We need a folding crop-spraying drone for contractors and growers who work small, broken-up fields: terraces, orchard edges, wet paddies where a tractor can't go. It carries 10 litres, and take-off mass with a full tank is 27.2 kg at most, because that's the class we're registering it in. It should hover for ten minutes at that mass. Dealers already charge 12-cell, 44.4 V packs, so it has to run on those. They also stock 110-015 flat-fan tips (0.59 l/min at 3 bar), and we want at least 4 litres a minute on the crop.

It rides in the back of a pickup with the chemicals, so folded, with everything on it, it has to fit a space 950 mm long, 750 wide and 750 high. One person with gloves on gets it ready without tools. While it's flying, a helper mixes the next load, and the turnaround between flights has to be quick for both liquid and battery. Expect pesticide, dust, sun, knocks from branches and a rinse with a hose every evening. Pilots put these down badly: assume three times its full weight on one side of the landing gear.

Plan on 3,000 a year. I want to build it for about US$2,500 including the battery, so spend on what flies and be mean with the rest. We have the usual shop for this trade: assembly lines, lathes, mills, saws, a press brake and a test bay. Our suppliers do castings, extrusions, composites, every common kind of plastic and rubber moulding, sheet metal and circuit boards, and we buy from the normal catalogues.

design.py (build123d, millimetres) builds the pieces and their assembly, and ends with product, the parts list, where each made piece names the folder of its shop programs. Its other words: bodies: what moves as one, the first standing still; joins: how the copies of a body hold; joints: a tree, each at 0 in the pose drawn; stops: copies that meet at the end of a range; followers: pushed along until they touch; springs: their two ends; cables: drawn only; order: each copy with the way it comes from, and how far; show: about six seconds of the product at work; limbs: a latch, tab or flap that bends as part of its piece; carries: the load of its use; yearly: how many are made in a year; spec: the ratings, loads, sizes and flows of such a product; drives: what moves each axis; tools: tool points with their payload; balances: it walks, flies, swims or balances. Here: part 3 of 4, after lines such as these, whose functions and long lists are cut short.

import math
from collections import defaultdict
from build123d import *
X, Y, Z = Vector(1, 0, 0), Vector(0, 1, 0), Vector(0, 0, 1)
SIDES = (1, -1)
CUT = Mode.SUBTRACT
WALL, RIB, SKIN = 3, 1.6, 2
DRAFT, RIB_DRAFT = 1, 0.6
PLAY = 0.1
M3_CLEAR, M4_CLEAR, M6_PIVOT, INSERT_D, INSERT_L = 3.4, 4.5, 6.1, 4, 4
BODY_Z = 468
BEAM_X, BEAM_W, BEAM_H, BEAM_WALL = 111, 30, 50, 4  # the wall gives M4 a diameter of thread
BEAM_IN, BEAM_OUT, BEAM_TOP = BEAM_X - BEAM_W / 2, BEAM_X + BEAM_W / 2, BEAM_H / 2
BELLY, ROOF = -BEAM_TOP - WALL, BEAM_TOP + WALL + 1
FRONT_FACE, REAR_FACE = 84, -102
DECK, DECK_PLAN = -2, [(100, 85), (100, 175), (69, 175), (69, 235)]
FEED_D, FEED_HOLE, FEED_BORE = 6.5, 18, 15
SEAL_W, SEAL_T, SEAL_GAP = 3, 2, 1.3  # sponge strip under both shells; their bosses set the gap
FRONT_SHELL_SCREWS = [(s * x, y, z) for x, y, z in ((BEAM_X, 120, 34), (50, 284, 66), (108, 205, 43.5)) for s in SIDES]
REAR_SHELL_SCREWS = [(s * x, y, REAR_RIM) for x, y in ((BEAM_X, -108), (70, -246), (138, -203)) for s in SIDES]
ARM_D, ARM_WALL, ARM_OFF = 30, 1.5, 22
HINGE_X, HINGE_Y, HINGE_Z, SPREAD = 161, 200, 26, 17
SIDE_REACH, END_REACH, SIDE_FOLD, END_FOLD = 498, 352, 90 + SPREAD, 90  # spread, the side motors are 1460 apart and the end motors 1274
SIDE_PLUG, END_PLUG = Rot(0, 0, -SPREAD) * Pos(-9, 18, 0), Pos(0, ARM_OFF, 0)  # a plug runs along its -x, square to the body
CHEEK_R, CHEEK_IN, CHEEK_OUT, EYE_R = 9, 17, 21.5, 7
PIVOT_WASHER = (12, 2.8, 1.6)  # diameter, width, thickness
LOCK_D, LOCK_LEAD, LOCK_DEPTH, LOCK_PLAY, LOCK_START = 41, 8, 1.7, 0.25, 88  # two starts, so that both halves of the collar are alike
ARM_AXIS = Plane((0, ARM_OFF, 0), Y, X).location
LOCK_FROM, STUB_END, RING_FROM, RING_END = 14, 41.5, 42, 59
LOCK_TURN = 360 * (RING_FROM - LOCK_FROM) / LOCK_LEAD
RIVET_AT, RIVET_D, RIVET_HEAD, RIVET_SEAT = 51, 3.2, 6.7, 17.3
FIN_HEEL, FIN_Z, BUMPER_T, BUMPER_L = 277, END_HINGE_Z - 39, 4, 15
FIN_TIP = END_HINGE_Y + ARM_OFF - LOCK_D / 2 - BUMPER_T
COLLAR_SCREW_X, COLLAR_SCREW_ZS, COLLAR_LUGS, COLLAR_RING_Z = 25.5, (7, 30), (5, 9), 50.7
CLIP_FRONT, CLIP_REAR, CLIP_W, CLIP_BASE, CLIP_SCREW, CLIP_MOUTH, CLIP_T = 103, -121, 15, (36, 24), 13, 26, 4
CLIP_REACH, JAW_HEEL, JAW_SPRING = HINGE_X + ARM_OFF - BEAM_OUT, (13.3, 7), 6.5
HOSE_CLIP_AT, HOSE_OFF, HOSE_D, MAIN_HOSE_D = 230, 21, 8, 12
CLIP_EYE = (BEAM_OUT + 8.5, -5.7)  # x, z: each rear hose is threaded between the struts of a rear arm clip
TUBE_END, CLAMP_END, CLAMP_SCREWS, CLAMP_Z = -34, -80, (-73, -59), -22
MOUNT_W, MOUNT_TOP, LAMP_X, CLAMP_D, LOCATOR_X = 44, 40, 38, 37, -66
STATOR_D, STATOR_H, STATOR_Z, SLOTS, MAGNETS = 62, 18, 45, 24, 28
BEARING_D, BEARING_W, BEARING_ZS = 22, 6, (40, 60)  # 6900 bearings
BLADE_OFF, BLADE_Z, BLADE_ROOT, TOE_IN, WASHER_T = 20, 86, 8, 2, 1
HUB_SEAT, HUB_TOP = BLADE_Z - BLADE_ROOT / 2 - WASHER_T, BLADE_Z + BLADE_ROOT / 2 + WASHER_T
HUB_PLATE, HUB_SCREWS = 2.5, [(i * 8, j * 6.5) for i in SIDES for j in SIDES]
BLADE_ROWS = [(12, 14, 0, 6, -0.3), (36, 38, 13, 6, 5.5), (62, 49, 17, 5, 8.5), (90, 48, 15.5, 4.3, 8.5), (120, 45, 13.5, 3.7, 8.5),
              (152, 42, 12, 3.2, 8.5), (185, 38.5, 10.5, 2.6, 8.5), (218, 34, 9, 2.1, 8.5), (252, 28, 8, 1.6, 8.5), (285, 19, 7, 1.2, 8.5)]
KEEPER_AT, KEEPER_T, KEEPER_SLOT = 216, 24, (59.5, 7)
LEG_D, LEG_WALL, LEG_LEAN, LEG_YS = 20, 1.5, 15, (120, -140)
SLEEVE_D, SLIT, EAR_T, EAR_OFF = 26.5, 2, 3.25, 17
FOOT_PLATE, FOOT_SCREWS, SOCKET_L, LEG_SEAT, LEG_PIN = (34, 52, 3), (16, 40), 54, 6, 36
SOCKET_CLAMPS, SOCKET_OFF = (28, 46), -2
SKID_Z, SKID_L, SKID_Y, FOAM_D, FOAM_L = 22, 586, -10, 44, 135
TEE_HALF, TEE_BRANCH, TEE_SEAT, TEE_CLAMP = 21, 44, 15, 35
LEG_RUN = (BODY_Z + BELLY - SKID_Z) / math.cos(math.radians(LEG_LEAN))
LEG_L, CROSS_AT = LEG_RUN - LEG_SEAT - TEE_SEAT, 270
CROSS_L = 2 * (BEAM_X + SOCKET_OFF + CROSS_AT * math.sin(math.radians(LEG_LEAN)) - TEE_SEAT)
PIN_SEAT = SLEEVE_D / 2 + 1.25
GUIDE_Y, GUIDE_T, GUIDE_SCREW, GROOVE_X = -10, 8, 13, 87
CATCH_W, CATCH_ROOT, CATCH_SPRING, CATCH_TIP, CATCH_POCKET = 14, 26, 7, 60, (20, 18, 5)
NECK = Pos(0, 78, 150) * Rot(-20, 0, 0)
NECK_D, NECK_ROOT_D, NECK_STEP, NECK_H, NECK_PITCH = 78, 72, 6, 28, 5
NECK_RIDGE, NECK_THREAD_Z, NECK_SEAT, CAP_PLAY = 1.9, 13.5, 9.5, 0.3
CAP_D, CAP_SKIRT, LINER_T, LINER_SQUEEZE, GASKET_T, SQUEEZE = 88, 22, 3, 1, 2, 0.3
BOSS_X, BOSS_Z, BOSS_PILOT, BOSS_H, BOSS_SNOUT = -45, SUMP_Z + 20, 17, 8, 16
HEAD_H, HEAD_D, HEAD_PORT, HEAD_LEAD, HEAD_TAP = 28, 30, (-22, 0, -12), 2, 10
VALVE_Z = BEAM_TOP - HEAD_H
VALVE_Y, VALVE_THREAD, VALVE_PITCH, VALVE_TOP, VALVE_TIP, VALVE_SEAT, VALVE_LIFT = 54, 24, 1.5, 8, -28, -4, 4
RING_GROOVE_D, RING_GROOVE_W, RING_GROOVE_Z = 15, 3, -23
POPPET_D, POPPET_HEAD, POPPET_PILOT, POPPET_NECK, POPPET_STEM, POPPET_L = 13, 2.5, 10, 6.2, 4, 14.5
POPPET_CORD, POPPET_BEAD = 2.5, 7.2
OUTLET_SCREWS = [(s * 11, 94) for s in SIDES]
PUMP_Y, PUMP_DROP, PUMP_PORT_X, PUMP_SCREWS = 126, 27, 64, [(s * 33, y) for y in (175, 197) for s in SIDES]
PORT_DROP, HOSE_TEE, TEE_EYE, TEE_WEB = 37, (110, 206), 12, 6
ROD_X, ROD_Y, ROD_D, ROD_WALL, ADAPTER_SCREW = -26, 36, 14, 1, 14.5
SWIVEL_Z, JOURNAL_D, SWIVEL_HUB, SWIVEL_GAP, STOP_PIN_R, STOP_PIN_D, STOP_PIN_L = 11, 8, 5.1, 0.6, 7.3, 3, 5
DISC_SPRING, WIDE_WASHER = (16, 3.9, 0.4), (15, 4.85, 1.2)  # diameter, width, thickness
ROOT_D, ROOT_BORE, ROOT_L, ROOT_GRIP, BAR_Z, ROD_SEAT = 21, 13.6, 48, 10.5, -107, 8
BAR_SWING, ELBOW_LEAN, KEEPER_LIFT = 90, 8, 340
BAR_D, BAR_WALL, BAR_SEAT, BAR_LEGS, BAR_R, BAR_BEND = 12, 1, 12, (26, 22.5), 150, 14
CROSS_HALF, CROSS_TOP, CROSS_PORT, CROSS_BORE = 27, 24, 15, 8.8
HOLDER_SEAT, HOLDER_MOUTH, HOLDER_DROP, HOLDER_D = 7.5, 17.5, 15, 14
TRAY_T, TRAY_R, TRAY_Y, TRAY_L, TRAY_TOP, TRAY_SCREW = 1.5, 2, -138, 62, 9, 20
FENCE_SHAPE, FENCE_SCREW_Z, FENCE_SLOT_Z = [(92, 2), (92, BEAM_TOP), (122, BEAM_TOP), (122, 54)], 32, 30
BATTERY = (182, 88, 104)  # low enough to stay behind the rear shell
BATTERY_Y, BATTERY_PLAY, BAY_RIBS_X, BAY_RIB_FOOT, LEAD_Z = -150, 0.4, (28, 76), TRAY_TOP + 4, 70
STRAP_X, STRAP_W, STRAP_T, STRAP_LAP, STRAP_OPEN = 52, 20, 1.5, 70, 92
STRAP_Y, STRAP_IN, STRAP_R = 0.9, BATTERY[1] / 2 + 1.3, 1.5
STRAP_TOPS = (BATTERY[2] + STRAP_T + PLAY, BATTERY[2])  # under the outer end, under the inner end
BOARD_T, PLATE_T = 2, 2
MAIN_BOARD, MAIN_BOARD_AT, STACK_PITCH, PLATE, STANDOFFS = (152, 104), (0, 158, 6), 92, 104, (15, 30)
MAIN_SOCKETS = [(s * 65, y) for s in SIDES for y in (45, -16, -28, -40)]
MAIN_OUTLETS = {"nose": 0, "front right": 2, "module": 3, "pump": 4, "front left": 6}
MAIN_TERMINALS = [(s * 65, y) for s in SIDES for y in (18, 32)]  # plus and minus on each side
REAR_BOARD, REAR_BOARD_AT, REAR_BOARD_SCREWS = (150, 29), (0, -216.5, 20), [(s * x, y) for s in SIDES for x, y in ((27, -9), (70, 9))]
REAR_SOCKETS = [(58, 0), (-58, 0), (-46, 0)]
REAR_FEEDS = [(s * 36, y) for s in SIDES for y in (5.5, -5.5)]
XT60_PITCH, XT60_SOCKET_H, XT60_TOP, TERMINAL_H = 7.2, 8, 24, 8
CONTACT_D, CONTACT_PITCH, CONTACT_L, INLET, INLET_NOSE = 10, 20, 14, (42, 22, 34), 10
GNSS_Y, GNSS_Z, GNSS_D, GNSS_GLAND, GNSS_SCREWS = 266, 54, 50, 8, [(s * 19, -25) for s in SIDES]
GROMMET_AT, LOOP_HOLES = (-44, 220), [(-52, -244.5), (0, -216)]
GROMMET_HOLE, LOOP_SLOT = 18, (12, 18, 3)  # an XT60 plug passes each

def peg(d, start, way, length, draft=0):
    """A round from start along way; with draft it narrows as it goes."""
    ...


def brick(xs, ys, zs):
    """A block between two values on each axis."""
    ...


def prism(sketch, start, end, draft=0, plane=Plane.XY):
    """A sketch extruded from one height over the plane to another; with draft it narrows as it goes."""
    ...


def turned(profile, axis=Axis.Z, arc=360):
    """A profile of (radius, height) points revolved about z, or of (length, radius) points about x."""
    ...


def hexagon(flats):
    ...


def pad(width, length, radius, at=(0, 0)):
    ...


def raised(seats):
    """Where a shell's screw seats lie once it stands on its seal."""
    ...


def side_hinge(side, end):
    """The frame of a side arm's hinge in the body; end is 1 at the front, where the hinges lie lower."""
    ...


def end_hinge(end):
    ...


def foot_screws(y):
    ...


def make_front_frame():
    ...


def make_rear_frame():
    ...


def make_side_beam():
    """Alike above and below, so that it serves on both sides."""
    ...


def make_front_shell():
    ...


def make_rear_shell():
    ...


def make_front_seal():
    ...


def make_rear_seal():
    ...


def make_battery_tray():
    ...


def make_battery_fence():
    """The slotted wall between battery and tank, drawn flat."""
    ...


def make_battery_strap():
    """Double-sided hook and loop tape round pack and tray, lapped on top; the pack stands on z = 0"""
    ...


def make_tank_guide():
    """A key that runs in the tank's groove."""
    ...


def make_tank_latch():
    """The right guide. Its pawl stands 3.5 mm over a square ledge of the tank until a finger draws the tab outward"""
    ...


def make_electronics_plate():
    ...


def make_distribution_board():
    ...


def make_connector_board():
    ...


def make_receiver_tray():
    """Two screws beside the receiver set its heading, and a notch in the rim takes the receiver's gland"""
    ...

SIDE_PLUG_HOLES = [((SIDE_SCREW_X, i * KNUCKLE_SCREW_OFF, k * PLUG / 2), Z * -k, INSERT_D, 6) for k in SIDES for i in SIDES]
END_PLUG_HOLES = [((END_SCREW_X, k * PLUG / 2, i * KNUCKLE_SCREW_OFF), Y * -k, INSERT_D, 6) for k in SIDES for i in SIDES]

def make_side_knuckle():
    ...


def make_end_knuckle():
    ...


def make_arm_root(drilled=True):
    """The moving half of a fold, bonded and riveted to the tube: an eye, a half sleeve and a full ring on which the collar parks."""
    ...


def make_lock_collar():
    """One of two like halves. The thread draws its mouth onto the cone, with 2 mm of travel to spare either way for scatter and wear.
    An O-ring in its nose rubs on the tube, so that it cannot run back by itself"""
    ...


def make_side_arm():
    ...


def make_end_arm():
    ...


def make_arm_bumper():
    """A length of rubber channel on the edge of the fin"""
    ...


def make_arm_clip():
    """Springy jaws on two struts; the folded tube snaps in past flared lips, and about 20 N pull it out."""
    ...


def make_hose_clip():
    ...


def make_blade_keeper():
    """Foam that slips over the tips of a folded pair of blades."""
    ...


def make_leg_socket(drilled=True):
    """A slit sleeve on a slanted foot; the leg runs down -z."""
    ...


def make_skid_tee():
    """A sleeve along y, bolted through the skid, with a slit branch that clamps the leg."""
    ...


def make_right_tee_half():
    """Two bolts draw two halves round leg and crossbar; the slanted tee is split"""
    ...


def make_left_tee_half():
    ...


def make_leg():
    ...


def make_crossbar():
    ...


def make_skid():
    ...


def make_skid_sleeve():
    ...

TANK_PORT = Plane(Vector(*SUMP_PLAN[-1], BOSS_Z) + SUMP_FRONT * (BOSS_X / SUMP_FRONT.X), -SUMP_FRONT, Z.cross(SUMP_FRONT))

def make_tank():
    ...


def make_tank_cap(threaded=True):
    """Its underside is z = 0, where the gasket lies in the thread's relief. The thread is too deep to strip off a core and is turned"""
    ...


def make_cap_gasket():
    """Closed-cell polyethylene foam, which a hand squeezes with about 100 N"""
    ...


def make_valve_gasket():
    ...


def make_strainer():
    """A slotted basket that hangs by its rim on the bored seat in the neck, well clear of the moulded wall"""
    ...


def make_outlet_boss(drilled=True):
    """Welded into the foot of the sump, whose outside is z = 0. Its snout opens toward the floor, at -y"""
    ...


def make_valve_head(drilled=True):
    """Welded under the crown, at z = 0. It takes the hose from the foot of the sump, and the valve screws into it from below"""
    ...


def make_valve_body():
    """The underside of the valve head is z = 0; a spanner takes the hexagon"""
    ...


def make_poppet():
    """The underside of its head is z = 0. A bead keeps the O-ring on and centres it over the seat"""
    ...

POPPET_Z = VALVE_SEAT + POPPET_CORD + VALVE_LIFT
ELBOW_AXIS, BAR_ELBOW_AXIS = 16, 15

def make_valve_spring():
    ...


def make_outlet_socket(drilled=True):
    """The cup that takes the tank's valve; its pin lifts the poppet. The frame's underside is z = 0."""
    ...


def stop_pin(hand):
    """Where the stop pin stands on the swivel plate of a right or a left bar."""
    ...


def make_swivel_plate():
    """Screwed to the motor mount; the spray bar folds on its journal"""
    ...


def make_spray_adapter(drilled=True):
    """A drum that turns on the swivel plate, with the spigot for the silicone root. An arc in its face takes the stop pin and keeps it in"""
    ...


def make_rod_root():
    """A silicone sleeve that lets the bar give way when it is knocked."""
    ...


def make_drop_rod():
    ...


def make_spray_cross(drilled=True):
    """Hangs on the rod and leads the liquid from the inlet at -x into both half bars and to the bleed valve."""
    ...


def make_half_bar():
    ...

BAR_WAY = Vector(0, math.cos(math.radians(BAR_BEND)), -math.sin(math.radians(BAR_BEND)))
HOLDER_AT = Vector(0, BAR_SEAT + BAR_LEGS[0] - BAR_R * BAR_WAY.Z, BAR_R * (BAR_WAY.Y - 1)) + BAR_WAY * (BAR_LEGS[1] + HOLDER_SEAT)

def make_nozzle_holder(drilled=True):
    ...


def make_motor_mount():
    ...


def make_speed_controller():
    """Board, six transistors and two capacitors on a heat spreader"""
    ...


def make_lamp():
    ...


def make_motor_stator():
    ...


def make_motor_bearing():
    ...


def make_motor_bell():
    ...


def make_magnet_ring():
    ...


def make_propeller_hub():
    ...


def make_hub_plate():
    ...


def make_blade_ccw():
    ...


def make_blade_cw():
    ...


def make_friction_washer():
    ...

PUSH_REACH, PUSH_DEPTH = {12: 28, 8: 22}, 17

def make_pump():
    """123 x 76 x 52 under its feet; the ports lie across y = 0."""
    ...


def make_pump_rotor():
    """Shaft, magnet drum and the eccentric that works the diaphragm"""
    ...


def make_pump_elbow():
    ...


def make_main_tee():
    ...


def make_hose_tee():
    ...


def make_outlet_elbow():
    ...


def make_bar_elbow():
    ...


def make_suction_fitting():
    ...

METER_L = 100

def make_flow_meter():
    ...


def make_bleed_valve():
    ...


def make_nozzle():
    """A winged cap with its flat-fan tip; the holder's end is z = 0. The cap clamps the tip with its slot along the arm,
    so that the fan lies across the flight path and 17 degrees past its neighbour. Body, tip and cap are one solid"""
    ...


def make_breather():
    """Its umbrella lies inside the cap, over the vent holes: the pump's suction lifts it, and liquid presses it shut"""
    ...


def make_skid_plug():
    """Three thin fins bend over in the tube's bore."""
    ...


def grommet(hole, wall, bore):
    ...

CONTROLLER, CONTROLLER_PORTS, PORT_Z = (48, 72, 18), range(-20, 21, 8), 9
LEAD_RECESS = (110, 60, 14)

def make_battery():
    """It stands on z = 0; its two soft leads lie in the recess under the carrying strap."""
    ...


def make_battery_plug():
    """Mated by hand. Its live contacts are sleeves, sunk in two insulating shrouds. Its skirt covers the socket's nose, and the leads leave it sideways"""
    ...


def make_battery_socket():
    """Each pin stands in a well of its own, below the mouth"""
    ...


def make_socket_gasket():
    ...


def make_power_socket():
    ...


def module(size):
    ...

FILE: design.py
def make_flight_controller():
    with BuildPart() as controller:
        add(module(CONTROLLER))
        add([brick((k * (CONTROLLER[0] / 2 - 6), k * CONTROLLER[0]), (y - 1.5, y + 1.5), (PORT_Z - 4, PORT_Z + 4)) for k in SIDES for y in CONTROLLER_PORTS], mode=CUT)
    return controller.part


def make_signal_plug():
    with BuildPart() as plug:
        add([brick((-6, 8), (-1.52, 1.52), (-4, 4)), brick((1, 8), (1, 2.2), (2.5, 4))])
    return plug.part


def make_power_module():
    return module((38, 54, 14))


def make_radio_receiver():
    with BuildPart() as receiver:
        add([module((30, 44, 12)), *(peg(3, (k * 9, 20, 6), Y, 36) for k in SIDES)])
    return receiver.part


def make_satellite_receiver():
    with BuildPart() as receiver:
        add(peg(GNSS_D, (0, 0, 0), Z, 12))
        fillet(receiver.edges().group_by(Axis.Z)[-1], 7)
        add(prism(pad(GNSS_GLAND, 8, 1, (0, -GNSS_D / 2)), 0, 6))
    return receiver.part


# ================================================================ Bought: fasteners
def cap_screw(d, length):
    head, key = {3: (5.5, 2.5), 4: (7, 3)}[d]
    with BuildPart() as screw:
        add(turned([(0, -length), (0.4 * d, -length), (d / 2, 0.4 - length), (d / 2, 0), (head / 2, 0), (head / 2, 0.9 * d), (head / 2 - 0.3, d), (0, d)]))
        add(prism(hexagon(key), d, 0.45 * d), mode=CUT)
    return screw.part


def dome_screw(d, length, head, high, point):
    with BuildPart() as screw:
        with BuildSketch(Plane.XZ):
            with BuildLine():
                side = Polyline((0.25 * head, high), (0, high), (0, -length), (d / 2 - point / 2, -length), (d / 2, point - length), (d / 2, 0), (head / 2, 0), (head / 2, 0.2 * high))
                RadiusArc(side @ 0, side @ 1, 0.6 * head)
            make_face()
        revolve(axis=Axis.Z)
    return screw.part


def button_screw(d, length):
    head, high, key = {3: (5.7, 1.65, 2), 4: (7.6, 2.2, 2.5), 6: (10.5, 3.3, 4)}[d]
    with BuildPart() as screw:
        add(dome_screw(d, length, head, high, 0.5))
        add(prism(hexagon(key), high, 0.35 * high), mode=CUT)
    return screw.part


def sunk_screw(d, length):
    with BuildPart() as screw:
        add(turned([(0, -length), (0.4 * d, -length), (d / 2, 0.3 - length), (d / 2, -0.62 * d), (1.12 * d, 0), (0, 0)]))
        add(prism(hexagon(2), 0, -1.4), mode=CUT)
    return screw.part


def make_arm_rivet():
    """Drawn as set; body and mandrel are one solid"""
    r, back = RIVET_D / 2, ARM_D / 2 - ARM_WALL - RIVET_SEAT - PLAY
    with BuildPart() as rivet:
        add(turned([(0, 0.4), (1, 0.4), (1, 1.3), (RIVET_HEAD / 2, 0.45), (RIVET_HEAD / 2, 0), (r, 0), (r, back), (r + 0.7, back - 0.6), (r, back - 4), (0, back - 4.5)]))
    return rivet.part


def tapping_screw(d, length):
    high = 0.83 * d
    with BuildPart() as screw:
        add(dome_screw(d, length, 1.9 * d, high, 0.8 * d))
        add([Rot(0, 0, turn) * brick((-0.4 * d, 0.4 * d), (-0.35, 0.35), (0.45 * high, high)) for turn in (0, 90)], mode=CUT)
    return screw.part


def nut(d, flats, high, collar=0):
    with BuildPart() as part:
        add(prism(hexagon(flats), 0, high))
        if collar:
            add(peg(flats - 0.5, (0, 0, high), Z, collar, 15))
        Hole(d / 2)
    return part.part


def standoff(length):
    with BuildPart() as part:
        add([prism(hexagon(5.5), 0, length), peg(3, (0, 0, 0), -Z, 6)])
        add(peg(3, (0, 0, length), -Z, 7), mode=CUT)
    return part.part


def make_disc_spring():
    """DIN 2093 C 16, which is 0.9 high when free, drawn as fitted."""
    d, width, thick = DISC_SPRING
    with BuildPart() as spring:
        add(turned([(d / 2, 0), (d / 2, thick), (d / 2 - width, SWIVEL_GAP), (d / 2 - width, SWIVEL_GAP - thick)]))
    return spring.part


def make_insert():
    with BuildPart() as insert:
        add(peg(INSERT_D, (0, 0, 0), -Z, INSERT_L))
        Hole(1.5)
    return insert.part


# ================================================================ Where every copy sits, what holds it, and when it goes in
GROUND = Rot(0, 0, -90)  # on the floor, the nose points along +x
BODY = GROUND * Pos(0, 0, BODY_Z)
places, bodies = defaultdict(list), defaultdict(list, frame=[])
joins, joints, stops, limbs, followers, drives, cables, order = [], [], [], [], [], [], [], []


def spot(frame, *point):
    return (frame * Pos(*point)).position


def heading(frame, way):
    return spot(frame, way) - frame.position


def facing(at, way):
    """The place of a screw or nut that bears on a face at this point, with its head toward way."""
    return Plane(Vector(at), z_dir=way).location


def copy(piece, place, body="frame"):
    places[piece].append(place)
    bodies[body].append(f"{piece}-{len(places[piece])}")
    return bodies[body][-1]


def put(steps, names, way=None, travel=30):
    steps.append({"put": names} if way is None else {"put": names, "from": way, "travel": travel})


def fit(steps, piece, place, way=Z, travel=30, body="frame", join=None):
    """Adds a copy that comes in from way, in its own frame; join is (the other copy, how)."""
    name = copy(piece, place, body)
    put(steps, [name], heading(place, way) if steps else None, travel)
    if join:
        joins.append([name, *join])
    return name


def bring(steps, group, its_steps, way, travel):
    steps.append({"group": group, "steps": its_steps})
    put(steps, ["@" + group], way, travel)


def screw_on(steps, name, frame, lead, length, travel):
    steps.append({"put": [name], "path": [heading(frame, Z) * length, heading(frame, Z) * travel], "lead": lead, "at": frame.position})


def joint(name, kind, on, moves, frame, axis=Z, **more):
    joints.append({"name": name, "type": kind, "on": on, "moves": moves, "at": frame.position, "axis": heading(frame, axis), **more})


def limb(name, of, frame, box, root, axis, swing, pushed_by=None):
    """What lies in the box bends about its root; with pushed_by it springs back against that copy."""
    limbs.append({"name": name, "of": of, "box": box, "at": spot(frame, root), "axis": heading(frame, axis), "range": [0, swing]})
    if pushed_by:
        followers.append({"joint": name, "between": [name, pushed_by], "toward": -1})


def inserts(steps, host, frame, seats):
    for at, way in seats:
        fit(steps, "Insert", frame * facing(at, way), travel=8, join=(host, "press"))  # knurled and melted in


def cable(d, finish, *legs):
    """A cable along straights with rounded corners; each leg is (body, frame, points)."""
    corners = [(body, spot(frame, point)) for body, frame, points in legs for point in points]
    ways = [(b[1] - a[1]).normalized() for a, b in zip(corners, corners[1:])]
    through = [[*corners[0], ways[0]]]
    for (body, corner), before, after in zip(corners[1:], ways, ways[1:]):
        reach = max(3.1 * d * math.tan(math.radians(before.get_angle(after)) / 2), 1)
        through += [[body, corner - before * reach, before], [body, corner + after * reach, after]]
    cables.append({"d": d, "finish": finish, "through": [*through, [*corners[-1], ways[-1]]]})


def build_body():
    rear = fit(order, "Rear frame", BODY)
    inserts(order, rear, BODY, [(at, Z) for at in raised(REAR_SHELL_SCREWS)])
    beams = {side: fit(order, "Side beam", BODY * Rot(0, 90 - 90 * side, 0) * Pos(BEAM_X, 0, 0), Y, 80) for side in SIDES}
    front = fit(order, "Front frame", BODY, Y, 80)
    inserts(order, front, BODY, [(at, Z) for at in raised(FRONT_SHELL_SCREWS)])
    for end, frame in zip(SIDES, (front, rear)):
        fit(order, "Arm bumper", BODY * Rot(0, 0, 90 - 90 * end) * Pos(0, FIN_TIP, FIN_Z), Y, join=(frame, "glue"))
    fit(order, "Battery tray", BODY * Pos(0, TRAY_Y, 0), -Z, 50)
    fit(order, "Battery fence", BODY * Pos(0, REAR_FACE + TRAY_T, 0) * Rot(90, 0, 0), -Z)
    for side in SIDES:
        fit(order, "Small tapping screw", BODY * facing((side * BEAM_X, REAR_FACE + TRAY_T, FENCE_SCREW_Z), Y))
        seat = BODY * Plane((side * BEAM_IN, GUIDE_Y, 0), Y * side, X * -side).location
        guide = fit(order, "Tank latch" if side > 0 else "Tank guide", seat)
        if side > 0:
            limb("tank catch", guide, seat, [[-CATCH_W, CATCH_ROOT, -10], [CATCH_W, 85, 15]], (0, CATCH_ROOT, 1.7), -X, CATCH_SPRING)
        fit(order, "Feed grommet", BODY * Pos(side * BEAM_X, LEG_YS[1], ROOF), join=(beams[side], "snap"))
        for k in SIDES:
            fit(order, "Tray screw", BODY * facing((side * (BEAM_IN - TRAY_T), TRAY_Y + k * TRAY_SCREW, 0), X * -side))
            fit(order, "Button screw", BODY * facing((side * (BEAM_IN - WALL), GUIDE_Y, k * GUIDE_SCREW), X * -side))
        for x, y in (at for leg in LEG_YS for at in foot_screws(leg)):
            fit(order, "Beam screw", BODY * Pos(side * x, y, ROOF))


def bolt_through(steps, kind, place, half):
    fit(steps, kind + " screw", place * Pos(0, 0, half), travel=2 * half + 10)
    fit(steps, kind + " nut", place * facing((0, 0, -half), -Z), travel=12)


def leg_top(side, y):
    return BODY * Pos(0, y, BELLY) * Rot(0, 0, 90 - 90 * side) * Pos(BEAM_X + SOCKET_OFF, 0, 0) * Rot(0, -LEG_LEAN, 0)


def build_landing_gear():
    legs = {}
    for name, y in zip(("front legs", "rear legs"), LEG_YS):
        steps = []
        bar = fit(steps, "Crossbar", GROUND * Plane((-CROSS_L / 2, y, spot(leg_top(1, y), 0, 0, -CROSS_AT).Z), Y, X).location)
        for side in SIDES:
            top = leg_top(side, y)
            at = top * Plane((0, 0, -CROSS_AT), -X, Y).location
            fit(steps, "Left tee half", at * Rot(180, 0, 0))
            legs[side, y] = fit(steps, "Leg", top * Pos(0, 0, -LEG_SEAT - LEG_L), Y)
            fit(steps, "Right tee half", at)
            for x in (0, TEE_CLAMP):
                bolt_through(steps, "Tee", at * Rot(0, 0, LEG_LEAN) * Pos(x, 0, 0), PIN_SEAT)
            socket = fit(steps, "Leg socket", top, Z, 60, join=(legs[side, y], "clamp"))
            pin = (LEG_PIN * math.tan(math.radians(RIB_DRAFT)) - 0.35 - PIN_SEAT, 0, -LEG_PIN), -X
            inserts(steps, socket, top, [pin])
            fit(steps, "Cover screw", top * facing(*pin))  # its tip locates the leg by a plain hole
            for z in SOCKET_CLAMPS:
                bolt_through(steps, "Clamp", top * facing((EAR_OFF, 0, -z), Y * -side), SLIT / 2 + EAR_T + 0.52 - z * math.tan(math.radians(RIB_DRAFT)))
        bring(order, name, steps, -Z, 40)
        for side in SIDES:
            for x, at_y in foot_screws(y):
                fit(order, "Foot screw", BODY * facing((side * x, at_y, BELLY - FOOT_PLATE[2]), -Z), travel=15)
    for name, side in zip(("right skid", "left skid"), SIDES):
        steps, feet = [], [leg_top(side, y) * Plane((0, 0, -LEG_RUN), Z, X).location for y in LEG_YS]
        along = Plane((SKID_Y - SKID_L / 2, feet[0].position.Y, SKID_Z), heading(feet[0], Z), X).location
        skid = fit(steps, "Skid", along)
        for foot, y, end in zip(feet, LEG_YS, SIDES):
            fit(steps, "Skid tee", foot, Y * -side * end, 200, join=(legs[side, y], "clamp"))
            bolt_through(steps, "Tee", foot, PIN_SEAT)
            tip = along * facing((0, 0, SKID_L * (end > 0)), Z * end)
            fit(steps, "Skid sleeve", tip * Pos(0, 0, -FOAM_L), Z, FOAM_L + 10, join=(skid, "press"))
            fit(steps, "Skid plug", tip, join=(skid, "press"))
        bring(order, name, steps, heading(feet[0], -X), 40)
        for foot in feet:
            bolt_through(order, "Clamp", foot * Pos(TEE_CLAMP, EAR_OFF, 0), SLIT / 2 + EAR_T)


# name: side (0 for an end arm), end, sense of the rotor
ARMS = {"nose": (0, 1, -1), "front right": (1, 1, 1), "front left": (-1, 1, 1), "rear right": (1, -1, -1), "rear left": (-1, -1, -1), "tail": (0, -1, 1)}


def arm_frames(name):
    """The frames of an arm's hinge, of the folded arm and of its propulsion set, and its fold angle."""
    side, end, _ = ARMS[name]
    hinge, fold = (BODY * side_hinge(side, end), SIDE_FOLD) if side else (BODY * end_hinge(end), END_FOLD)
    arm = hinge * Rot(0, 0, -fold)
    return hinge, arm, arm * Pos(SIDE_REACH if side else END_REACH, ARM_OFF, 0) * Rot(90 - 90 * side * end if side else -90, 0, 0), fold


def bar_inlet(out):
    """The seat of a bar's elbow: on the far side of the cross, so that it lies on top when the bar is folded up."""
    return Plane((ROD_X + CROSS_PORT, out * ROD_Y, BAR_Z), Z.rotate(Axis.X, -out * ELBOW_LEAN), X).location


def build_spray_bar(name, motor, out):
    steps, arm, body, top = [], name + " arm", name + " bar", motor * Pos(ROD_X, out * ROD_Y, 0)
    hub, shelf = top * Pos(0, 0, BAR_Z), top * Rot(0, 0, 90 - 90 * out)
    cross = fit(steps, "Spray cross", hub * Rot(0, 0, 180), body=body)
    for half in (hub, hub * Rot(0, 0, 180)):
        bar = fit(steps, "Half bar", half * Pos(0, BAR_SEAT, 0), Y, body=body, join=(cross, "glue"))
        fit(steps, "Nozzle holder", half * Pos(HOLDER_AT), BAR_WAY, body=body, join=(bar, "glue"))
        fit(steps, "Nozzle", half * Pos(HOLDER_AT - Z * HOLDER_DROP), -Z, body=body)
    fit(steps, "Bleed valve", hub * facing(Z * -CROSS_PORT, -Z), body=body)
    fit(steps, "Bar elbow", motor * bar_inlet(out), body=body)
    outward = shelf * Rot(0, 0, 90)
    rod = fit(steps, "Drop rod", outward * Pos(0, 0, BAR_Z + ROD_SEAT), body=body, join=(cross, "glue"))
    root = fit(steps, "Rod root", outward, body=body, join=(rod, "press"))
    drum = fit(steps, "Spray adapter", shelf, body=body, join=(root, "press"))
    for z in (-ROOT_GRIP / 2, ROOT_GRIP / 2 - ROOT_L):
        fit(steps, "Root screw", outward * facing((ROOT_D / 2, 0, z), X), body=body)
    seat = shelf * Plane((0, MOUNT_W / 2 - ROD_Y, SWIVEL_Z), -X, Y).location
    plate = fit(order, "Swivel plate", seat, body=arm)
    for k in SIDES:
        fit(order, "Sunk screw", seat * Pos(k * ADAPTER_SCREW, 0, WALL - PLAY), body=arm)
    pin = fit(order, "Stop pin", seat * Pos(stop_pin(out)), body=arm, join=(plate, "press"))
    bring(order, name + " spray bar", steps, heading(shelf, Y), 20)
    spring = fit(order, "Disc spring", seat * Pos(0, 0, WALL + SWIVEL_HUB), body=arm)  # its 130 N brake the bar with 0.35 N m
    fit(order, "Wide washer", seat * Pos(0, 0, WALL + SWIVEL_HUB + SWIVEL_GAP), body=arm)
    fit(order, "Swivel screw", seat * Pos(0, 0, WALL + SWIVEL_HUB + SWIVEL_GAP + WIDE_WASHER[2]), body=arm)
    joint(body, "hinge", arm, body, seat * Pos(0, 0, WALL + SWIVEL_HUB / 2), Z * -out, range=[0, BAR_SWING], holds_by=[spring, drum])
    stops.extend({"joint": body, "at": at, "between": [drum, pin]} for at in (0, BAR_SWING))


def build_knuckle(name):
    piece, plug, holes = ("Side knuckle", SIDE_PLUG, SIDE_PLUG_HOLES) if ARMS[name][0] else ("End knuckle", END_PLUG, END_PLUG_HOLES)
    steps, seat = [], arm_frames(name)[0] * plug
    fork = fit(steps, piece, seat)
    inserts(steps, fork, seat, [(Vector(at) + way * 0.45, -way) for at, way, _, _ in holes])
    bring(order, name + " knuckle", steps, heading(seat, X), 90)
    for at, way, _, _ in holes:
        fit(order, "Hinge screw", seat * facing(Vector(at) - way * WALL, -way), travel=15)
    return fork


def spread_before(name):
    """A rear arm swings out over the spread front one, with its spray bar folded up and the front blades turned aside."""
    side, end, _ = ARMS[name]
    front = name.replace("rear", "front")
    if not side:
        return {}
    if end > 0:
        return {name.replace("front", "rear") + " bar": BAR_SWING}
    return {name + " bar": BAR_SWING, **spread(front), front + " rotor": -side * 90}


def spread(*names):
    return {name + " fold": arm_frames(name)[3] for name in names}


def build_arm(name, fork):
    side, end, _ = ARMS[name]
    hinge, arm, motor, fold = arm_frames(name)
    steps, body, rotor, axis = [], name + " arm", name + " rotor", arm * ARM_AXIS
    root = fit(steps, "Arm root", arm, body=body)
    pipe = fit(steps, "Side arm" if side else "End arm", axis, Z, 70, body, (root, "glue"))  # spread, its end butts on the knuckle
    for k in SIDES:
        fit(steps, "Arm rivet", arm * facing((RIVET_AT, ARM_OFF, k * RIVET_SEAT), Z * k), body=body, join=(pipe, "stake"))
        washer = fit(steps, "Pivot washer", arm * facing(Z * k * (CHEEK_IN - PIVOT_WASHER[2]), Z * k), body=body)
    halves = [axis * Pos(0, 0, RING_FROM) * Rot(0, 0, turn) for turn in (0, 180)]
    ring = fit(steps, "Collar ring", halves[0] * Pos(0, 0, COLLAR_RING_Z), Z, SIDE_REACH, name + " collar")
    for half in halves:
        collar = fit(steps, "Lock collar", half, Y, body=name + " collar")
    for half in halves:
        for z in COLLAR_SCREW_ZS:
            fit(steps, "Collar screw", half * facing((COLLAR_SCREW_X, COLLAR_LUGS[0], z), Y), body=name + " collar")
    if side:
        fit(steps, "Hose clip", axis * Pos(0, 0, HOSE_CLIP_AT) * Rot(0, 0, -45 * side * end), Z, 260, body, (pipe, "clamp"))
        seat = BODY * Plane((side * BEAM_OUT, CLIP_REAR if end > 0 else CLIP_FRONT, 0), X * side, Y * side * end).location
        clip = fit(order, "Arm clip", seat, X)
        for k in SIDES:
            jaw, heel = name + (" lower jaw" if k == end else " upper jaw"), (CLIP_REACH - JAW_HEEL[0], HINGE_Z + k * JAW_HEEL[1], 0)
            low, high = sorted((heel[1], HINGE_Z + k * ARM_D))
            limb(jaw, clip, seat, [[heel[0] - CLIP_T - 0.5, low, -CLIP_W], [CLIP_REACH + ARM_D, high, CLIP_W]], heel, Z * k, JAW_SPRING, pipe)
            fit(order, "Button screw", seat * facing((WALL, 0, k * CLIP_SCREW), X))
    fixed = [copy(piece, motor, body) for piece in ("Motor mount", "Motor stator", "Speed controller", "Lamp")]
    fixed += [copy("Motor bearing", motor * Pos(0, 0, z), body) for z in BEARING_ZS]
    turning = [copy(piece, motor, rotor) for piece in ("Motor bell", "Magnet ring")]
    put(steps, fixed + turning, heading(motor, X), 60)
    joins.extend([[fixed[0], pipe, "clamp"], [*turning, "glue"], *([fixed[0], bonded, "glue"] for bonded in fixed[1:4])])  # bonded and potted as sold
    fit(steps, "Locating screw", motor * Pos(LOCATOR_X, 0, CLAMP_D / 2), travel=10, body=body)
    for x in CLAMP_SCREWS:
        fit(steps, "Hinge screw", motor * facing((x, 5, CLAMP_Z), Y), body=body)
    bring(order, body, steps, heading(arm, Y), 90)
    up = side * end or 1
    fit(order, "Pivot bolt", hinge * facing(Z * up * CHEEK_OUT, Z * up), travel=55)
    fit(order, "Pivot nut", hinge * facing(Z * -up * CHEEK_OUT, Z * -up), travel=9)  # at 1.5 N m it pinches the washers, which brake the fold with 2.3 N m
    joint(name + " fold", "hinge", "frame", body, hinge, range=[0, fold], after=spread_before(name), holds_by=[clip, pipe] if side else [fork, washer])
    joint(name + " lock", "screw", body, name + " collar", axis, -Z, pitch=LOCK_LEAD, range=[0, LOCK_TURN], after=spread(*ARMS), holds_by=[ring, pipe])
    joint(rotor, "hinge", body, rotor, motor * Pos(0, 0, STATOR_Z), after=spread(*ARMS))
    stops.extend([{"joint": name + " fold", "at": 0, "between": [pipe, clip] if side else [root, "Arm bumper-1" if end > 0 else "Arm bumper-2"]},
                  {"joint": name + " fold", "at": fold, "between": [pipe, fork]}, {"joint": name + " lock", "at": LOCK_TURN, "between": [collar, fork]}])
    # 45 A at 180 KV give the peak. A hover asks 1.25 N m at the greatest take-off mass and 0.76 once the tank is empty.
    drives.append({"joint": rotor, "by": [fixed[1], turning[0]], "rated": 1.44, "peak": 2.4, "speed": 36000})


def build_propeller(name):
    side, end, hand = ARMS[name]
    motor, rotor = arm_frames(name)[2], name + " rotor"
    parts = [copy(piece, motor, rotor) for piece in ("Propeller hub", "Hub plate")]
    for letter, k in zip("AB", SIDES):
        body, pivot = f"{name} blade {letter}", motor * Pos(0, k * BLADE_OFF, 0)
        wing = copy("Blade CCW" if hand > 0 else "Blade CW", pivot * Pos(0, 0, BLADE_Z) * Rot(0, 0, 180 + k * TOE_IN), body)
        washers = [copy("Friction washer", pivot * Pos(0, 0, z), rotor) for z in (HUB_SEAT, HUB_TOP - WASHER_T)]
        parts += [wing, *washers, copy("Blade bolt", pivot * Pos(0, 0, HUB_TOP + HUB_PLATE), rotor)]
        swing = [0, 180 + 2 * TOE_IN]
        joint(body, "hinge", rotor, body, pivot * Pos(0, 0, BLADE_Z), Z * -k, range=swing, after=spread(*ARMS), holds_by=[washers[1], wing])
        stops.extend({"joint": body, "at": at, "between": [wing, parts[0]]} for at in swing)
    put(order, parts, heading(motor, Z))
    for x, y in HUB_SCREWS:
        fit(order, "Hub screw", motor * Pos(x, y, HUB_TOP + HUB_PLATE), body=rotor)
    if not side:
        at = Plane(spot(motor, -KEEPER_AT, 1.7 * hand, BLADE_Z + BLADE_ROWS[-1][4]), Y * end, Z).location
        fit(order, "Blade keeper", at, Z, 90, name + " keeper")
        joint(name + " keeper", "slide", "frame", name + " keeper", at, range=[0, KEEPER_LIFT], loose=True)  # it sits on the blades and is put aside

MAIN, REAR = BODY * Pos(MAIN_BOARD_AT), BODY * Pos(REAR_BOARD_AT)
LOWER_DECK, UPPER_DECK = (MAIN * Pos(0, 0, BOARD_T + sum(STANDOFFS[:n]) + n * PLATE_T) for n in (1, 2))
MAIN_SEATS = [MAIN * Pos(x, y, BOARD_T) for x, y in MAIN_SOCKETS]
REAR_SEATS = [REAR * Pos(x, y, BOARD_T) * Rot(0, 0, 90) for x, y in REAR_SOCKETS]
POWER = {**{name: MAIN_SEATS[k] for name, k in MAIN_OUTLETS.items()}, **dict(zip(("rear right", "rear left", "tail"), REAR_SEATS))}
SIGNALS = {name: LOWER_DECK * Pos(side * CONTROLLER[0] / 2, y, PORT_Z) * Rot(0, 0, 90 - 90 * side)
           for side, names in zip(SIDES, (("module", "satellite", "front right", "rear right", "nose"), ("radio", "pump", "front left", "rear left", "tail", "meter")))
           for name, y in zip(names, CONTROLLER_PORTS)}


def build_electronics():
    posts = [(i * STACK_PITCH / 2, j * STACK_PITCH / 2, 0) for i in SIDES for j in SIDES]
    inserts(order, "Front frame-1", MAIN, [(at, Z) for at in posts])
    fit(order, "Grommet", BODY * Pos(*GROMMET_AT, DECK), join=("Front frame-1", "snap"))
    steps = []
    board = fit(steps, "Distribution board", MAIN)
    sockets = [(seat, fit(steps, "Power socket", seat, join=(board, "solder"))) for seat in MAIN_SEATS]
    for x, y in MAIN_TERMINALS:
        fit(steps, "Power terminal", MAIN * Pos(x, y, BOARD_T), join=(board, "solder"))
    bring(order, "distribution board", steps, Z, 80)
    for x, y in MAIN_TERMINALS:
        fit(order, "Ring lug", MAIN * Pos(x, y, BOARD_T + TERMINAL_H) * Rot(0, 0, 0 if x > 0 else 180))
        fit(order, "Button screw", MAIN * Pos(x, y, BOARD_T + TERMINAL_H + 1))
    steps = []
    board = fit(steps, "Connector board", REAR)
    sockets += [(seat, fit(steps, "Power socket", seat, join=(board, "solder"))) for seat in REAR_SEATS]
    fit(steps, "Battery socket", REAR * Pos(0, 0, BOARD_T), join=(board, "solder"))
    bring(order, "connector board", steps, Z, 60)
    for x, y in REAR_BOARD_SCREWS:
        fit(order, "Small tapping screw", REAR * Pos(x, y, BOARD_T))
    for seat, socket in sockets:
        piece = "Power plug" if any(seat is used for used in POWER.values()) else "Socket cap"
        fit(order, piece, seat, travel=15, join=(socket, "press"))  # a plug is held by its sprung contacts
    for at in posts:
        fit(order, "Short standoff", MAIN * Pos(at) * Pos(0, 0, BOARD_T))
    plate = fit(order, "Electronics plate", LOWER_DECK * Pos(0, 0, -PLATE_T))
    for at in posts:
        fit(order, "Long standoff", LOWER_DECK * Pos(at))
    controller = fit(order, "Flight controller", LOWER_DECK, join=(plate, "glue"))  # all four modules sit on double-sided foam tape
    for name, seat in SIGNALS.items():
        fit(order, "Bus plug" if name == "satellite" else "Signal plug", seat, X, 10, join=(controller, "press"))  # held by its sprung contacts
    plate = fit(order, "Electronics plate", UPPER_DECK * Pos(0, 0, -PLATE_T))
    for at in posts:
        fit(order, "Cover screw", UPPER_DECK * Pos(at))
    fit(order, "Power module", UPPER_DECK * Pos(21, 4, 0), join=(plate, "glue"))
    fit(order, "Radio receiver", UPPER_DECK * Pos(-23, 4, 0), join=(plate, "glue"))
    tray = fit(order, "Receiver tray", BODY * Pos(0, GNSS_Y, GNSS_Z - SKIN))
    for x, y in GNSS_SCREWS:
        fit(order, "Small tapping screw", BODY * Pos(x, GNSS_Y + y, GNSS_Z))
    fit(order, "Satellite receiver", BODY * Pos(0, GNSS_Y, GNSS_Z), join=(tray, "glue"))
    fit(order, "Socket gasket", REAR * Pos(0, 0, BOARD_T))
    for end, seats in (("Front", FRONT_SHELL_SCREWS), ("Rear", REAR_SHELL_SCREWS)):
        fit(order, end + " seal", BODY, Z, 80, join=(end + " frame-1", "glue"))
        fit(order, end + " shell", BODY * Pos(0, 0, SEAL_GAP), Z, 80)
        for at in raised(seats):
            fit(order, "Cover screw", BODY * Pos(at) * Pos(0, 0, SKIN), travel=45)


OUTLET, PUMP, VALVE = BODY * Pos(0, VALVE_Y, BELLY), BODY * Pos(0, PUMP_Y, BELLY), BODY * Pos(0, VALVE_Y, VALVE_Z)
HEAD_INLET, FOOT_OUTLET = VALVE * Pos(0, 0, HEAD_H) * facing(HEAD_PORT, -X), BODY * TANK_PORT.location * Pos(0, 0, BOSS_H)
HOSE_Z, TUBE_STOP = BELLY - PORT_DROP, {d: reach - PUSH_DEPTH for d, reach in PUSH_REACH.items()}
MAIN_TEE_Y = PUMP_Y + METER_L + 2 * TUBE_STOP[MAIN_HOSE_D]


def build_pump():
    fit(order, "Outlet socket", OUTLET, -Z, 60)
    for x, y in OUTLET_SCREWS:
        fit(order, "Large tapping screw", BODY * facing((x, y, BELLY - WALL), -Z))
    fit(order, "Outlet elbow", OUTLET * Pos(0, 0, ELBOW_AXIS - PORT_DROP) * Rot(180, 0, 0))
    pump, rotor = copy("Pump", PUMP), copy("Pump rotor", PUMP * Pos(0, 0, -PUMP_DROP), "pump rotor")
    put(order, [pump, rotor], -Z)
    for x, y in PUMP_SCREWS:
        fit(order, "Large tapping screw", BODY * facing((x, y, BELLY - WALL), -Z))
    for side in SIDES:  # each push-in joint is a collet and an O-ring
        elbow = fit(order, "Pump elbow", BODY * Pos(side * PUMP_PORT_X, PUMP_Y, HOSE_Z) * Rot(0, 0, 90 + 90 * side), -X, 20, join=(pump, "press"))
    meter = fit(order, "Flow meter", BODY * Pos(-PUMP_PORT_X, (PUMP_Y + MAIN_TEE_Y) / 2, HOSE_Z), Y, 20, join=(elbow, "press"))
    fit(order, "Main tee", BODY * Pos(-PUMP_PORT_X, MAIN_TEE_Y, HOSE_Z), Y, 20, join=(meter, "press"))
    for side in SIDES:
        seat = BODY * Pos(side * HOSE_TEE[0], HOSE_TEE[1], HOSE_Z)
        fit(order, "Hose tee", seat * Rot(0, 90 - 90 * side, 0), Z * -side)
        fit(order, "Long tapping screw", seat * facing((side * TEE_EYE, TEE_EYE, -TEE_WEB / 2), -Z))
    joint("pump", "hinge", "frame", "pump rotor", PUMP * Pos(0, 60, -PUMP_DROP), Y)
    drives.append({"joint": "pump", "by": [pump, rotor], "rated": 0.15, "peak": 0.35, "speed": 21000})


def strap_battery(pack):
    """Ties both straps, and gives the setting of their ends at which the pack is free."""
    undone, run, between, top = {}, STRAP_IN - STRAP_R, STRAP_TOPS[0] - PLAY / 2, BATTERY[2]
    for name, side in zip(("right strap", "left strap"), SIDES):
        seat, outer, inner = pack * Pos(side * STRAP_X, STRAP_Y, 0), name + " outer end", name + " inner end"
        strap = copy("Battery strap", seat)
        order.append({"put": [strap], "in_place": "tied"})
        joins.append([strap, "Battery tray-1", "glue"])  # a self-adhesive hook pad under the tray keeps it when undone
        limb(outer, strap, seat, [[-STRAP_W, -run, between], [STRAP_W, run, top + 5]], (0, run, between + STRAP_T / 2), -X, STRAP_OPEN)
        limb(inner, strap, seat, [[-STRAP_W, -run - 5, top - 0.6], [STRAP_W, run - 5, between]], (0, -STRAP_IN, top), X, STRAP_OPEN)
        limbs[-1]["after"] = {outer: STRAP_OPEN}
        undone |= {outer: STRAP_OPEN, inner: STRAP_OPEN}
    return undone


def build_tank():
    steps, inner, mouth = [], [], BODY * NECK * Pos(0, 0, NECK_H)
    tank = fit(steps, "Tank", BODY, body="tank")
    fit(steps, "Outlet boss", BODY * TANK_PORT.location, body="tank", join=(tank, "weld"))
    fit(steps, "Valve head", VALVE * Pos(0, 0, HEAD_H), -Z, body="tank", join=(tank, "weld"))
    fit(steps, "Outlet elbow", FOOT_OUTLET, body="tank")
    fit(steps, "Suction fitting", HEAD_INLET, body="tank")
    poppet = fit(inner, "Poppet", VALVE * Pos(0, 0, POPPET_Z), body="poppet")
    seal = fit(inner, "Poppet ring", VALVE * Pos(0, 0, POPPET_Z - POPPET_CORD / 2), -Z, 20, "poppet", (poppet, "press"))  # stretched over the bead
    valve = fit(inner, "Valve body", VALVE, -Z, 45, "tank")
    spring = fit(inner, "Valve spring", VALVE * Pos(0, 0, POPPET_Z + POPPET_HEAD), body="tank")
    fit(inner, "Spigot ring", VALVE * Pos(0, 0, RING_GROOVE_Z + RING_GROOVE_W / 2), -Z, 12, "tank")
    fit(inner, "Valve gasket", VALVE * Pos(0, 0, SQUEEZE - GASKET_T), Z, 55, "tank")
    bring(steps, "tank valve", inner, -Z, 55)
    fit(steps, "Strainer", BODY * NECK * Pos(0, 0, NECK_SEAT), Z, 70, "tank", (tank, "rests"))
    inner = []
    cap = fit(inner, "Tank cap", mouth * Pos(0, 0, LINER_T - LINER_SQUEEZE), body="cap")
    fit(inner, "Cap gasket", mouth * Pos(0, 0, -LINER_SQUEEZE), -Z, body="cap", join=(cap, "press"))
    fit(inner, "Breather", mouth * Pos(0, 0, LINER_T - LINER_SQUEEZE), -Z, body="cap", join=(cap, "snap"))
    steps.append({"group": "filler cap", "steps": inner})
    screw_on(steps, "@filler cap", mouth, NECK_PITCH, 20, 10)
    bring(order, "whole tank", steps, Z, 440)
    pack = BODY * Pos(0, BATTERY_Y, BELLY + TRAY_T)
    battery = fit(order, "Battery", pack, Z, 130, "battery")
    plug = fit(order, "Battery plug", REAR * Pos(0, 0, BOARD_T), Z, 60, "battery plug")
    joint("battery plug", "slide", "frame", "battery plug", REAR * Pos(0, 0, BOARD_T + INLET[2]), range=[0, 20], comes_out=True)
    joint("tank", "slide", "frame", "tank", BODY * Pos(0, GUIDE_Y, 0), range=[0, 440], comes_out=True, holds_by="hand", after={"tank catch": CATCH_SPRING})
    joint("poppet", "slide", "tank", "poppet", VALVE, range=[-VALVE_LIFT, 0], after={"tank catch": CATCH_SPRING, "tank": 20})
    joint("cap", "screw", "tank", "cap", mouth, pitch=NECK_PITCH, range=[0, 2160], comes_out=True)
    joint("battery", "slide", "frame", "battery", pack, range=[0, 130], comes_out=True, holds_by="hand", after={**strap_battery(pack), "battery plug": 20})
    stops.extend([{"joint": "tank", "at": 0, "between": [tank, "Side beam-1"]}, {"joint": "battery", "at": 0, "between": [battery, "Battery tray-1"]},
                  {"joint": "poppet", "at": -VALVE_LIFT, "between": [seal, valve]}, {"joint": "battery plug", "at": 0, "between": [plug, "Battery socket-1"]}])
    return [{"copy": spring, "from": ["poppet", spot(VALVE, 0, 0, POPPET_Z + POPPET_HEAD)], "to": ["tank", spot(VALVE, 0, 0, HEAD_H - WALL)]}]


CORES = ((1, "red rubber"), (-1, "black rubber"))


def to_plug(name, pole, rise=14):
    """The last leg of a power core: down into its side of the plug."""
    return "frame", POWER[name], [(-pole * XT60_PITCH / 2, 0, XT60_TOP + rise), (-pole * XT60_PITCH / 2, 0, XT60_TOP)]


def to_controller(name, rise=0):
    """The last leg of a signal lead: into its plug on the flight controller."""
    return "frame", SIGNALS[name], [*([(32, 0, rise)] if rise else []), (32, 0, 0), (8, 0, 0)]


def through_beam(side, dx):
    """A signal lead's way under the feeds: forward beneath the rear shell, down through the grommet, along the beam and up to the controller."""
    x, y, out = side * (BEAM_X + dx), LEG_YS[1] - 5.3, 163 + 2 * dx
    return [(x, -206 - 3 * dx, 59), (x, y - 25, 59), (x, y, 44), (x, y, -12), (x, out, 6), (side * 88, out, 6), (side * 88, out, 34)]


def twist(start, way, length, quarters, pole, first=0):
    """The points of one core of a pair that is twisted about a straight, a quarter turn apart."""
    return [Vector(start) + way * (length * k / quarters) + (Z * 2.9 * pole).rotate(Axis((0, 0, 0), way), 90 * (first + k)) for k in range(quarters + 1)]


def lay_motor_leads(name):
    side, end, _ = ARMS[name]
    hinge, arm, motor, fold = arm_frames(name)
    up, reach = side * end or 1, SIDE_REACH if side else END_REACH
    for pole, finish in (*CORES, (0, "white plastic")):
        y, z = ARM_OFF + 2, 3.2 * pole
        step = y * math.tan(math.radians(fold / 4))
        legs = [(name + " arm", arm, [(reach - 24, y, z), (-step, y, z)]), ("frame", hinge, [(step, y, z)])]
        if name == "nose" and pole:  # twisted, since it passes under the compass
            turn = 219 + 2.1 * pole
            legs = [(name + " arm", arm, twist((reach - 24, y, 0), -X, reach - 24 + step, 31, pole)), ("frame", hinge, twist((step, y, 0), -X, 48, 4, pole)),
                    ("frame", BODY, [(2.1 * pole, turn, 14), (42 - 2.1 * pole, turn, 14), (42 - 2.1 * pole, turn + 2, 48 + 2.5 * pole)])]
        elif name == "nose":
            legs = [(body, frame, [Vector(at) - Y * 7 for at in points]) for body, frame, points in legs] + [("frame", BODY, [(0, 227, 7), (60, 227, 7), (60, 227, 58)])]
        elif name == "tail" and pole:
            (out_x, out_y), (in_x, in_y) = LOOP_HOLES
            low = -46 - 10 * pole
            legs += [("frame", BODY, [(in_x - z, in_y, 9), (in_x - z, in_y, low - 6), (out_x - z, out_y, low + 8), (out_x - z, out_y, 60 - 2 * pole)])]
        elif name == "tail":
            legs += [("frame", BODY, [(0, -217, 14), (-18, -217, 14), (-32, -217, 17), (-81, -211, 17), (-81, -209, 59), *through_beam(-1, -1.1)])]
        elif end > 0:
            wide = 2 + 4.5 * pole
            legs += [("frame", hinge * SIDE_PLUG, [(-8, 2, z), (-42, wide, 9 * up), (-67, wide, 9 * up), (-67, wide, (74 + 2.5 * pole if pole else 62) * up)])]
        else:
            wide = 4 - 4.2 * pole
            legs += [("frame", hinge * SIDE_PLUG, [(-8, 2, z), (-42, wide, 0), (-66, wide, 0), (-66, wide, (36 + 2.5 * pole if pole else 33) * up)])]
            if not pole:
                legs += [("frame", BODY, through_beam(side, 1.1))]
        cable(4 if pole else 1.8, finish, *legs, to_plug(name, pole, 15.2 - 2 * pole if name == "tail" else 16 + 2.5 * pole) if pole else to_controller(name, 12 if end > 0 else 0))


def lay_cables():
    for name in ARMS:
        lay_motor_leads(name)
    entry, pump_z = Vector(GROMMET_AT), BELLY - PUMP_DROP
    for (pole, finish), (x, y), lug in zip(2 * CORES, REAR_FEEDS, MAIN_TERMINALS):
        side = math.copysign(1, x)
        lane = side * (BEAM_X - pole * (FEED_D + PLAY) / 2)
        cable(FEED_D, finish, ("frame", REAR, [(x, y, BOARD_T), (x, y, 51), (lane, y, 45)]), ("frame", BODY, [(lane, LEG_YS[1], 65), (lane, LEG_YS[1], -5)]),
              ("frame", MAIN, [(lane, lug[1], 10), (lug[0] + side * 18, lug[1], BOARD_T + TERMINAL_H + 3.6)]))
    for pole, finish in CORES:
        x, y = pole * CONTACT_PITCH / 2, BATTERY_Y - 13.5 - 5.5 * pole
        cable(10, finish, ("battery", BODY, [(LEAD_RECESS[0] / 2, y, LEAD_Z), (x, y, LEAD_Z)]), ("battery plug", BODY, [(x, REAR_BOARD_AT[1] + INLET[1] / 2, LEAD_Z)]))
        at = entry + Y * 1.5 * pole + X * 1.2
        cable(2.4, finish, ("frame", BODY, [(-24, at.Y, pump_z), (at.X, at.Y, pump_z), (at.X, at.Y, 46)]), to_plug("pump", pole))
        cable(2.4, finish, ("frame", UPPER_DECK, [(40, -8 - 3 * pole, 7), (65 - 3.6 * pole, -8 - 3 * pole, 7)]), to_plug("module", pole, 32))
    for name, start, k in (("pump", (-23.4, entry.Y + 1, pump_z - 5), 1), ("meter", (12 - PUMP_PORT_X, (PUMP_Y + MAIN_TEE_Y) / 2 + 12, HOSE_Z + 10), -1)):
        cable(1.8, "white plastic", ("frame", BODY, [start, (entry.X - 1.8, entry.Y + k, start[2]), (entry.X - 1.8, entry.Y + k, 50), (-56, 208, 50)]), to_controller(name, 16))
    cable(1.8, "black rubber", ("frame", UPPER_DECK, [(40, -20, 7)]), to_controller("module", 30))
    cable(1.8, "black rubber", ("frame", UPPER_DECK, [(-38, -12, 7)]), to_controller("radio", 30))
    cable(3, "black rubber", ("frame", BODY, [(0, GNSS_Y - GNSS_D / 2 - 4, GNSS_Z + 3), (0, 224, GNSS_Z + 3), (56, 224, 70)]), to_controller("satellite", 36))


def lay_hoses():
    main, small, (tee_x, tee_y), (eye_x, eye_z) = TUBE_STOP[MAIN_HOSE_D], TUBE_STOP[HOSE_D], HOSE_TEE, CLIP_EYE
    cable(MAIN_HOSE_D, "clear", ("tank", FOOT_OUTLET, [(main, 0, ELBOW_AXIS), (58, 0, ELBOW_AXIS)]), ("tank", BODY, [(-124, VALVE_Y, -165), (-82, VALVE_Y, -45)]),
          ("tank", HEAD_INLET, [(0, 0, 60), (0, 0, 4)]))  # it gives way to the beam when the tank is lifted; pulled off the valve, it drains the tank
    cable(MAIN_HOSE_D, "clear", ("frame", OUTLET, [(main, 0, -PORT_DROP), (PUMP_PORT_X, 0, -PORT_DROP)]),
          ("frame", BODY, [(PUMP_PORT_X, PUMP_Y - main, HOSE_Z)]))
    for side in SIDES:
        cable(HOSE_D, "clear", ("frame", BODY, [(side * small - PUMP_PORT_X, MAIN_TEE_Y, HOSE_Z), (side * tee_x, MAIN_TEE_Y, HOSE_Z), (side * tee_x, tee_y + small, HOSE_Z)]))
    for name, (side, end, _) in ARMS.items():
        if not side:
            continue
        out, lean, clip = side * end, HOSE_OFF / math.sqrt(2), HOSE_CLIP_AT - SIDE_REACH
        motor = arm_frames(name)[2]
        if end > 0:
            fixed, swung = [(tee_x + small, tee_y, HOSE_Z), (HINGE_X - 8, tee_y, HOSE_Z)], [(196, tee_y, HOSE_Z), (196, 80, HOSE_Z + 3)]
        else:
            fixed = [(tee_x, tee_y - small, HOSE_Z), (tee_x, 168, HOSE_Z), (154, 140, HOSE_Z), (154, 70, HOSE_Z), (eye_x, -70, eye_z), (eye_x, -140, eye_z), (154, -175, -12)]
            swung = [(155, -212, -9), (206, -212, -4), (204, -90, -3)]
        cable(HOSE_D, "clear", ("frame", BODY, [(side * x, y, z) for x, y, z in fixed]), (name + " arm", BODY, [(side * x, y, z) for x, y, z in swung]),
              (name + " arm", motor, [(clip - 30, out * lean, -lean), (clip + 40, out * lean, -lean), (-125, out * 50, -lean)]),
              (name + " arm", motor * bar_inlet(out), [(SWIVEL_Z - BAR_Z + 12, 0, BAR_ELBOW_AXIS)]),  # over the swivel, so that it is long enough either way
              (name + " bar", motor * bar_inlet(out), [(small, 0, BAR_ELBOW_AXIS)]))


build_body()
forks = {arm_name: build_knuckle(arm_name) for arm_name in ARMS}
build_pump()
build_landing_gear()
for arm_name in ARMS:
    build_arm(arm_name, forks[arm_name])
for arm_name, (arm_side, arm_end, _) in ARMS.items():
    if arm_side:
        build_spray_bar(arm_name, arm_frames(arm_name)[2], arm_side * arm_end)
build_electronics()
for arm_name in ARMS:
    build_propeller(arm_name)
springs = build_tank()
lay_cables()
lay_hoses()


def copies(name, piece):
    return [place * piece for place in places[name]]


if __name__ == "__main__":
    assembly = Compound(children=[
        *copies("Front frame", make_front_frame()),  # Front frame
        *copies("Rear frame", make_rear_frame()),  # Rear frame
        *copies("Side beam", make_side_beam()),  # Side beam
        *copies("Front shell", make_front_shell()),  # Front shell
        *copies("Rear shell", make_rear_shell()),  # Rear shell
        *copies("Front seal", make_front_seal()),  # Front seal
        *copies("Rear seal", make_rear_seal()),  # Rear seal
        *copies("Battery tray", make_battery_tray()),  # Battery tray
        *copies("Battery fence", make_battery_fence()),  # Battery fence
        *copies("Battery strap", make_battery_strap()),  # Battery strap
        *copies("Tank guide", make_tank_guide()),  # Tank guide
        *copies("Tank latch", make_tank_latch()),  # Tank latch
        *copies("Electronics plate", make_electronics_plate()),  # Electronics plate
        *copies("Distribution board", make_distribution_board()),  # Distribution board
        *copies("Connector board", make_connector_board()),  # Connector board
        *copies("Receiver tray", make_receiver_tray()),  # Receiver tray
        *copies("Side knuckle", make_side_knuckle()),  # Side knuckle
        *copies("End knuckle", make_end_knuckle()),  # End knuckle
        *copies("Arm root", make_arm_root()),  # Arm root
        *copies("Lock collar", make_lock_collar()),  # Lock collar
        *copies("Side arm", make_side_arm()),  # Side arm
        *copies("End arm", make_end_arm()),  # End arm
        *copies("Arm bumper", make_arm_bumper()),  # Arm bumper
        *copies("Arm clip", make_arm_clip()),  # Arm clip
        *copies("Hose clip", make_hose_clip()),  # Hose clip
        *copies("Blade keeper", make_blade_keeper()),  # Blade keeper
        *copies("Leg socket", make_leg_socket()),  # Leg socket
        *copies("Skid tee", make_skid_tee()),  # Skid tee
        *copies("Right tee half", make_right_tee_half()),  # Right tee half
        *copies("Left tee half", make_left_tee_half()),  # Left tee half
        *copies("Leg", make_leg()),  # Leg
        *copies("Crossbar", make_crossbar()),  # Crossbar
        *copies("Skid", make_skid()),  # Skid
        *copies("Skid sleeve", make_skid_sleeve()),  # Skid sleeve
        *copies("Tank", make_tank()),  # Tank
        *copies("Tank cap", make_tank_cap()),  # Tank cap
        *copies("Cap gasket", make_cap_gasket()),  # Cap gasket
        *copies("Valve gasket", make_valve_gasket()),  # Valve gasket
        *copies("Strainer", make_strainer()),  # Strainer
        *copies("Outlet boss", make_outlet_boss()),  # Outlet boss
        *copies("Valve head", make_valve_head()),  # Valve head
        *copies("Valve body", make_valve_body()),  # Valve body
        *copies("Poppet", make_poppet()),  # Poppet
        *copies("Valve spring", make_valve_spring()),  # Valve spring
        *copies("Outlet socket", make_outlet_socket()),  # Outlet socket
        *copies("Swivel plate", make_swivel_plate()),  # Swivel plate
        *copies("Spray adapter", make_spray_adapter()),  # Spray adapter
        *copies("Rod root", make_rod_root()),  # Rod root
        *copies("Drop rod", make_drop_rod()),  # Drop rod
        *copies("Spray cross", make_spray_cross()),  # Spray cross
        *copies("Half bar", make_half_bar()),  # Half bar
        *copies("Nozzle holder", make_nozzle_holder()),  # Nozzle holder
        *copies("Motor mount", make_motor_mount()),  # Motor mount
        *copies("Speed controller", make_speed_controller()),  # Speed controller
        *copies("Lamp", make_lamp()),  # Lamp
        *copies("Motor stator", make_motor_stator()),  # Motor stator
        *copies("Motor bearing", make_motor_bearing()),  # Motor bearing
        *copies("Motor bell", make_motor_bell()),  # Motor bell
        *copies("Magnet ring", make_magnet_ring()),  # Magnet ring
        *copies("Propeller hub", make_propeller_hub()),  # Propeller hub
        *copies("Hub plate", make_hub_plate()),  # Hub plate
        *copies("Blade CCW", make_blade_ccw()),  # Blade CCW
        *copies("Blade CW", make_blade_cw()),  # Blade CW
        *copies("Friction washer", make_friction_washer()),  # Friction washer
        *copies("Pump", make_pump()),  # Pump
        *copies("Pump rotor", make_pump_rotor()),  # Pump rotor
        *copies("Pump elbow", make_pump_elbow()),  # Pump elbow
        *copies("Main tee", make_main_tee()),  # Main tee
        *copies("Hose tee", make_hose_tee()),  # Hose tee
        *copies("Outlet elbow", make_outlet_elbow()),  # Outlet elbow
        *copies("Bar elbow", make_bar_elbow()),  # Bar elbow
        *copies("Suction fitting", make_suction_fitting()),  # Suction fitting
        *copies("Flow meter", make_flow_meter()),  # Flow meter
        *copies("Bleed valve", make_bleed_valve()),  # Bleed valve
        *copies("Nozzle", make_nozzle()),  # Nozzle
        *copies("Breather", make_breather()),  # Breather
        *copies("Skid plug", make_skid_plug()),  # Skid plug
        *copies("Grommet", grommet(GROMMET_HOLE, WALL, 8)),  # Grommet
        *copies("Feed grommet", grommet(FEED_HOLE, ROOF - BEAM_TOP + BEAM_WALL, FEED_BORE)),  # Feed grommet
        *copies("Battery", make_battery()),  # Battery
        *copies("Battery socket", make_battery_socket()),  # Battery socket
        *copies("Battery plug", make_battery_plug()),  # Battery plug
        *copies("Socket gasket", make_socket_gasket()),  # Socket gasket
        *copies("Power socket", make_power_socket()),  # Power socket
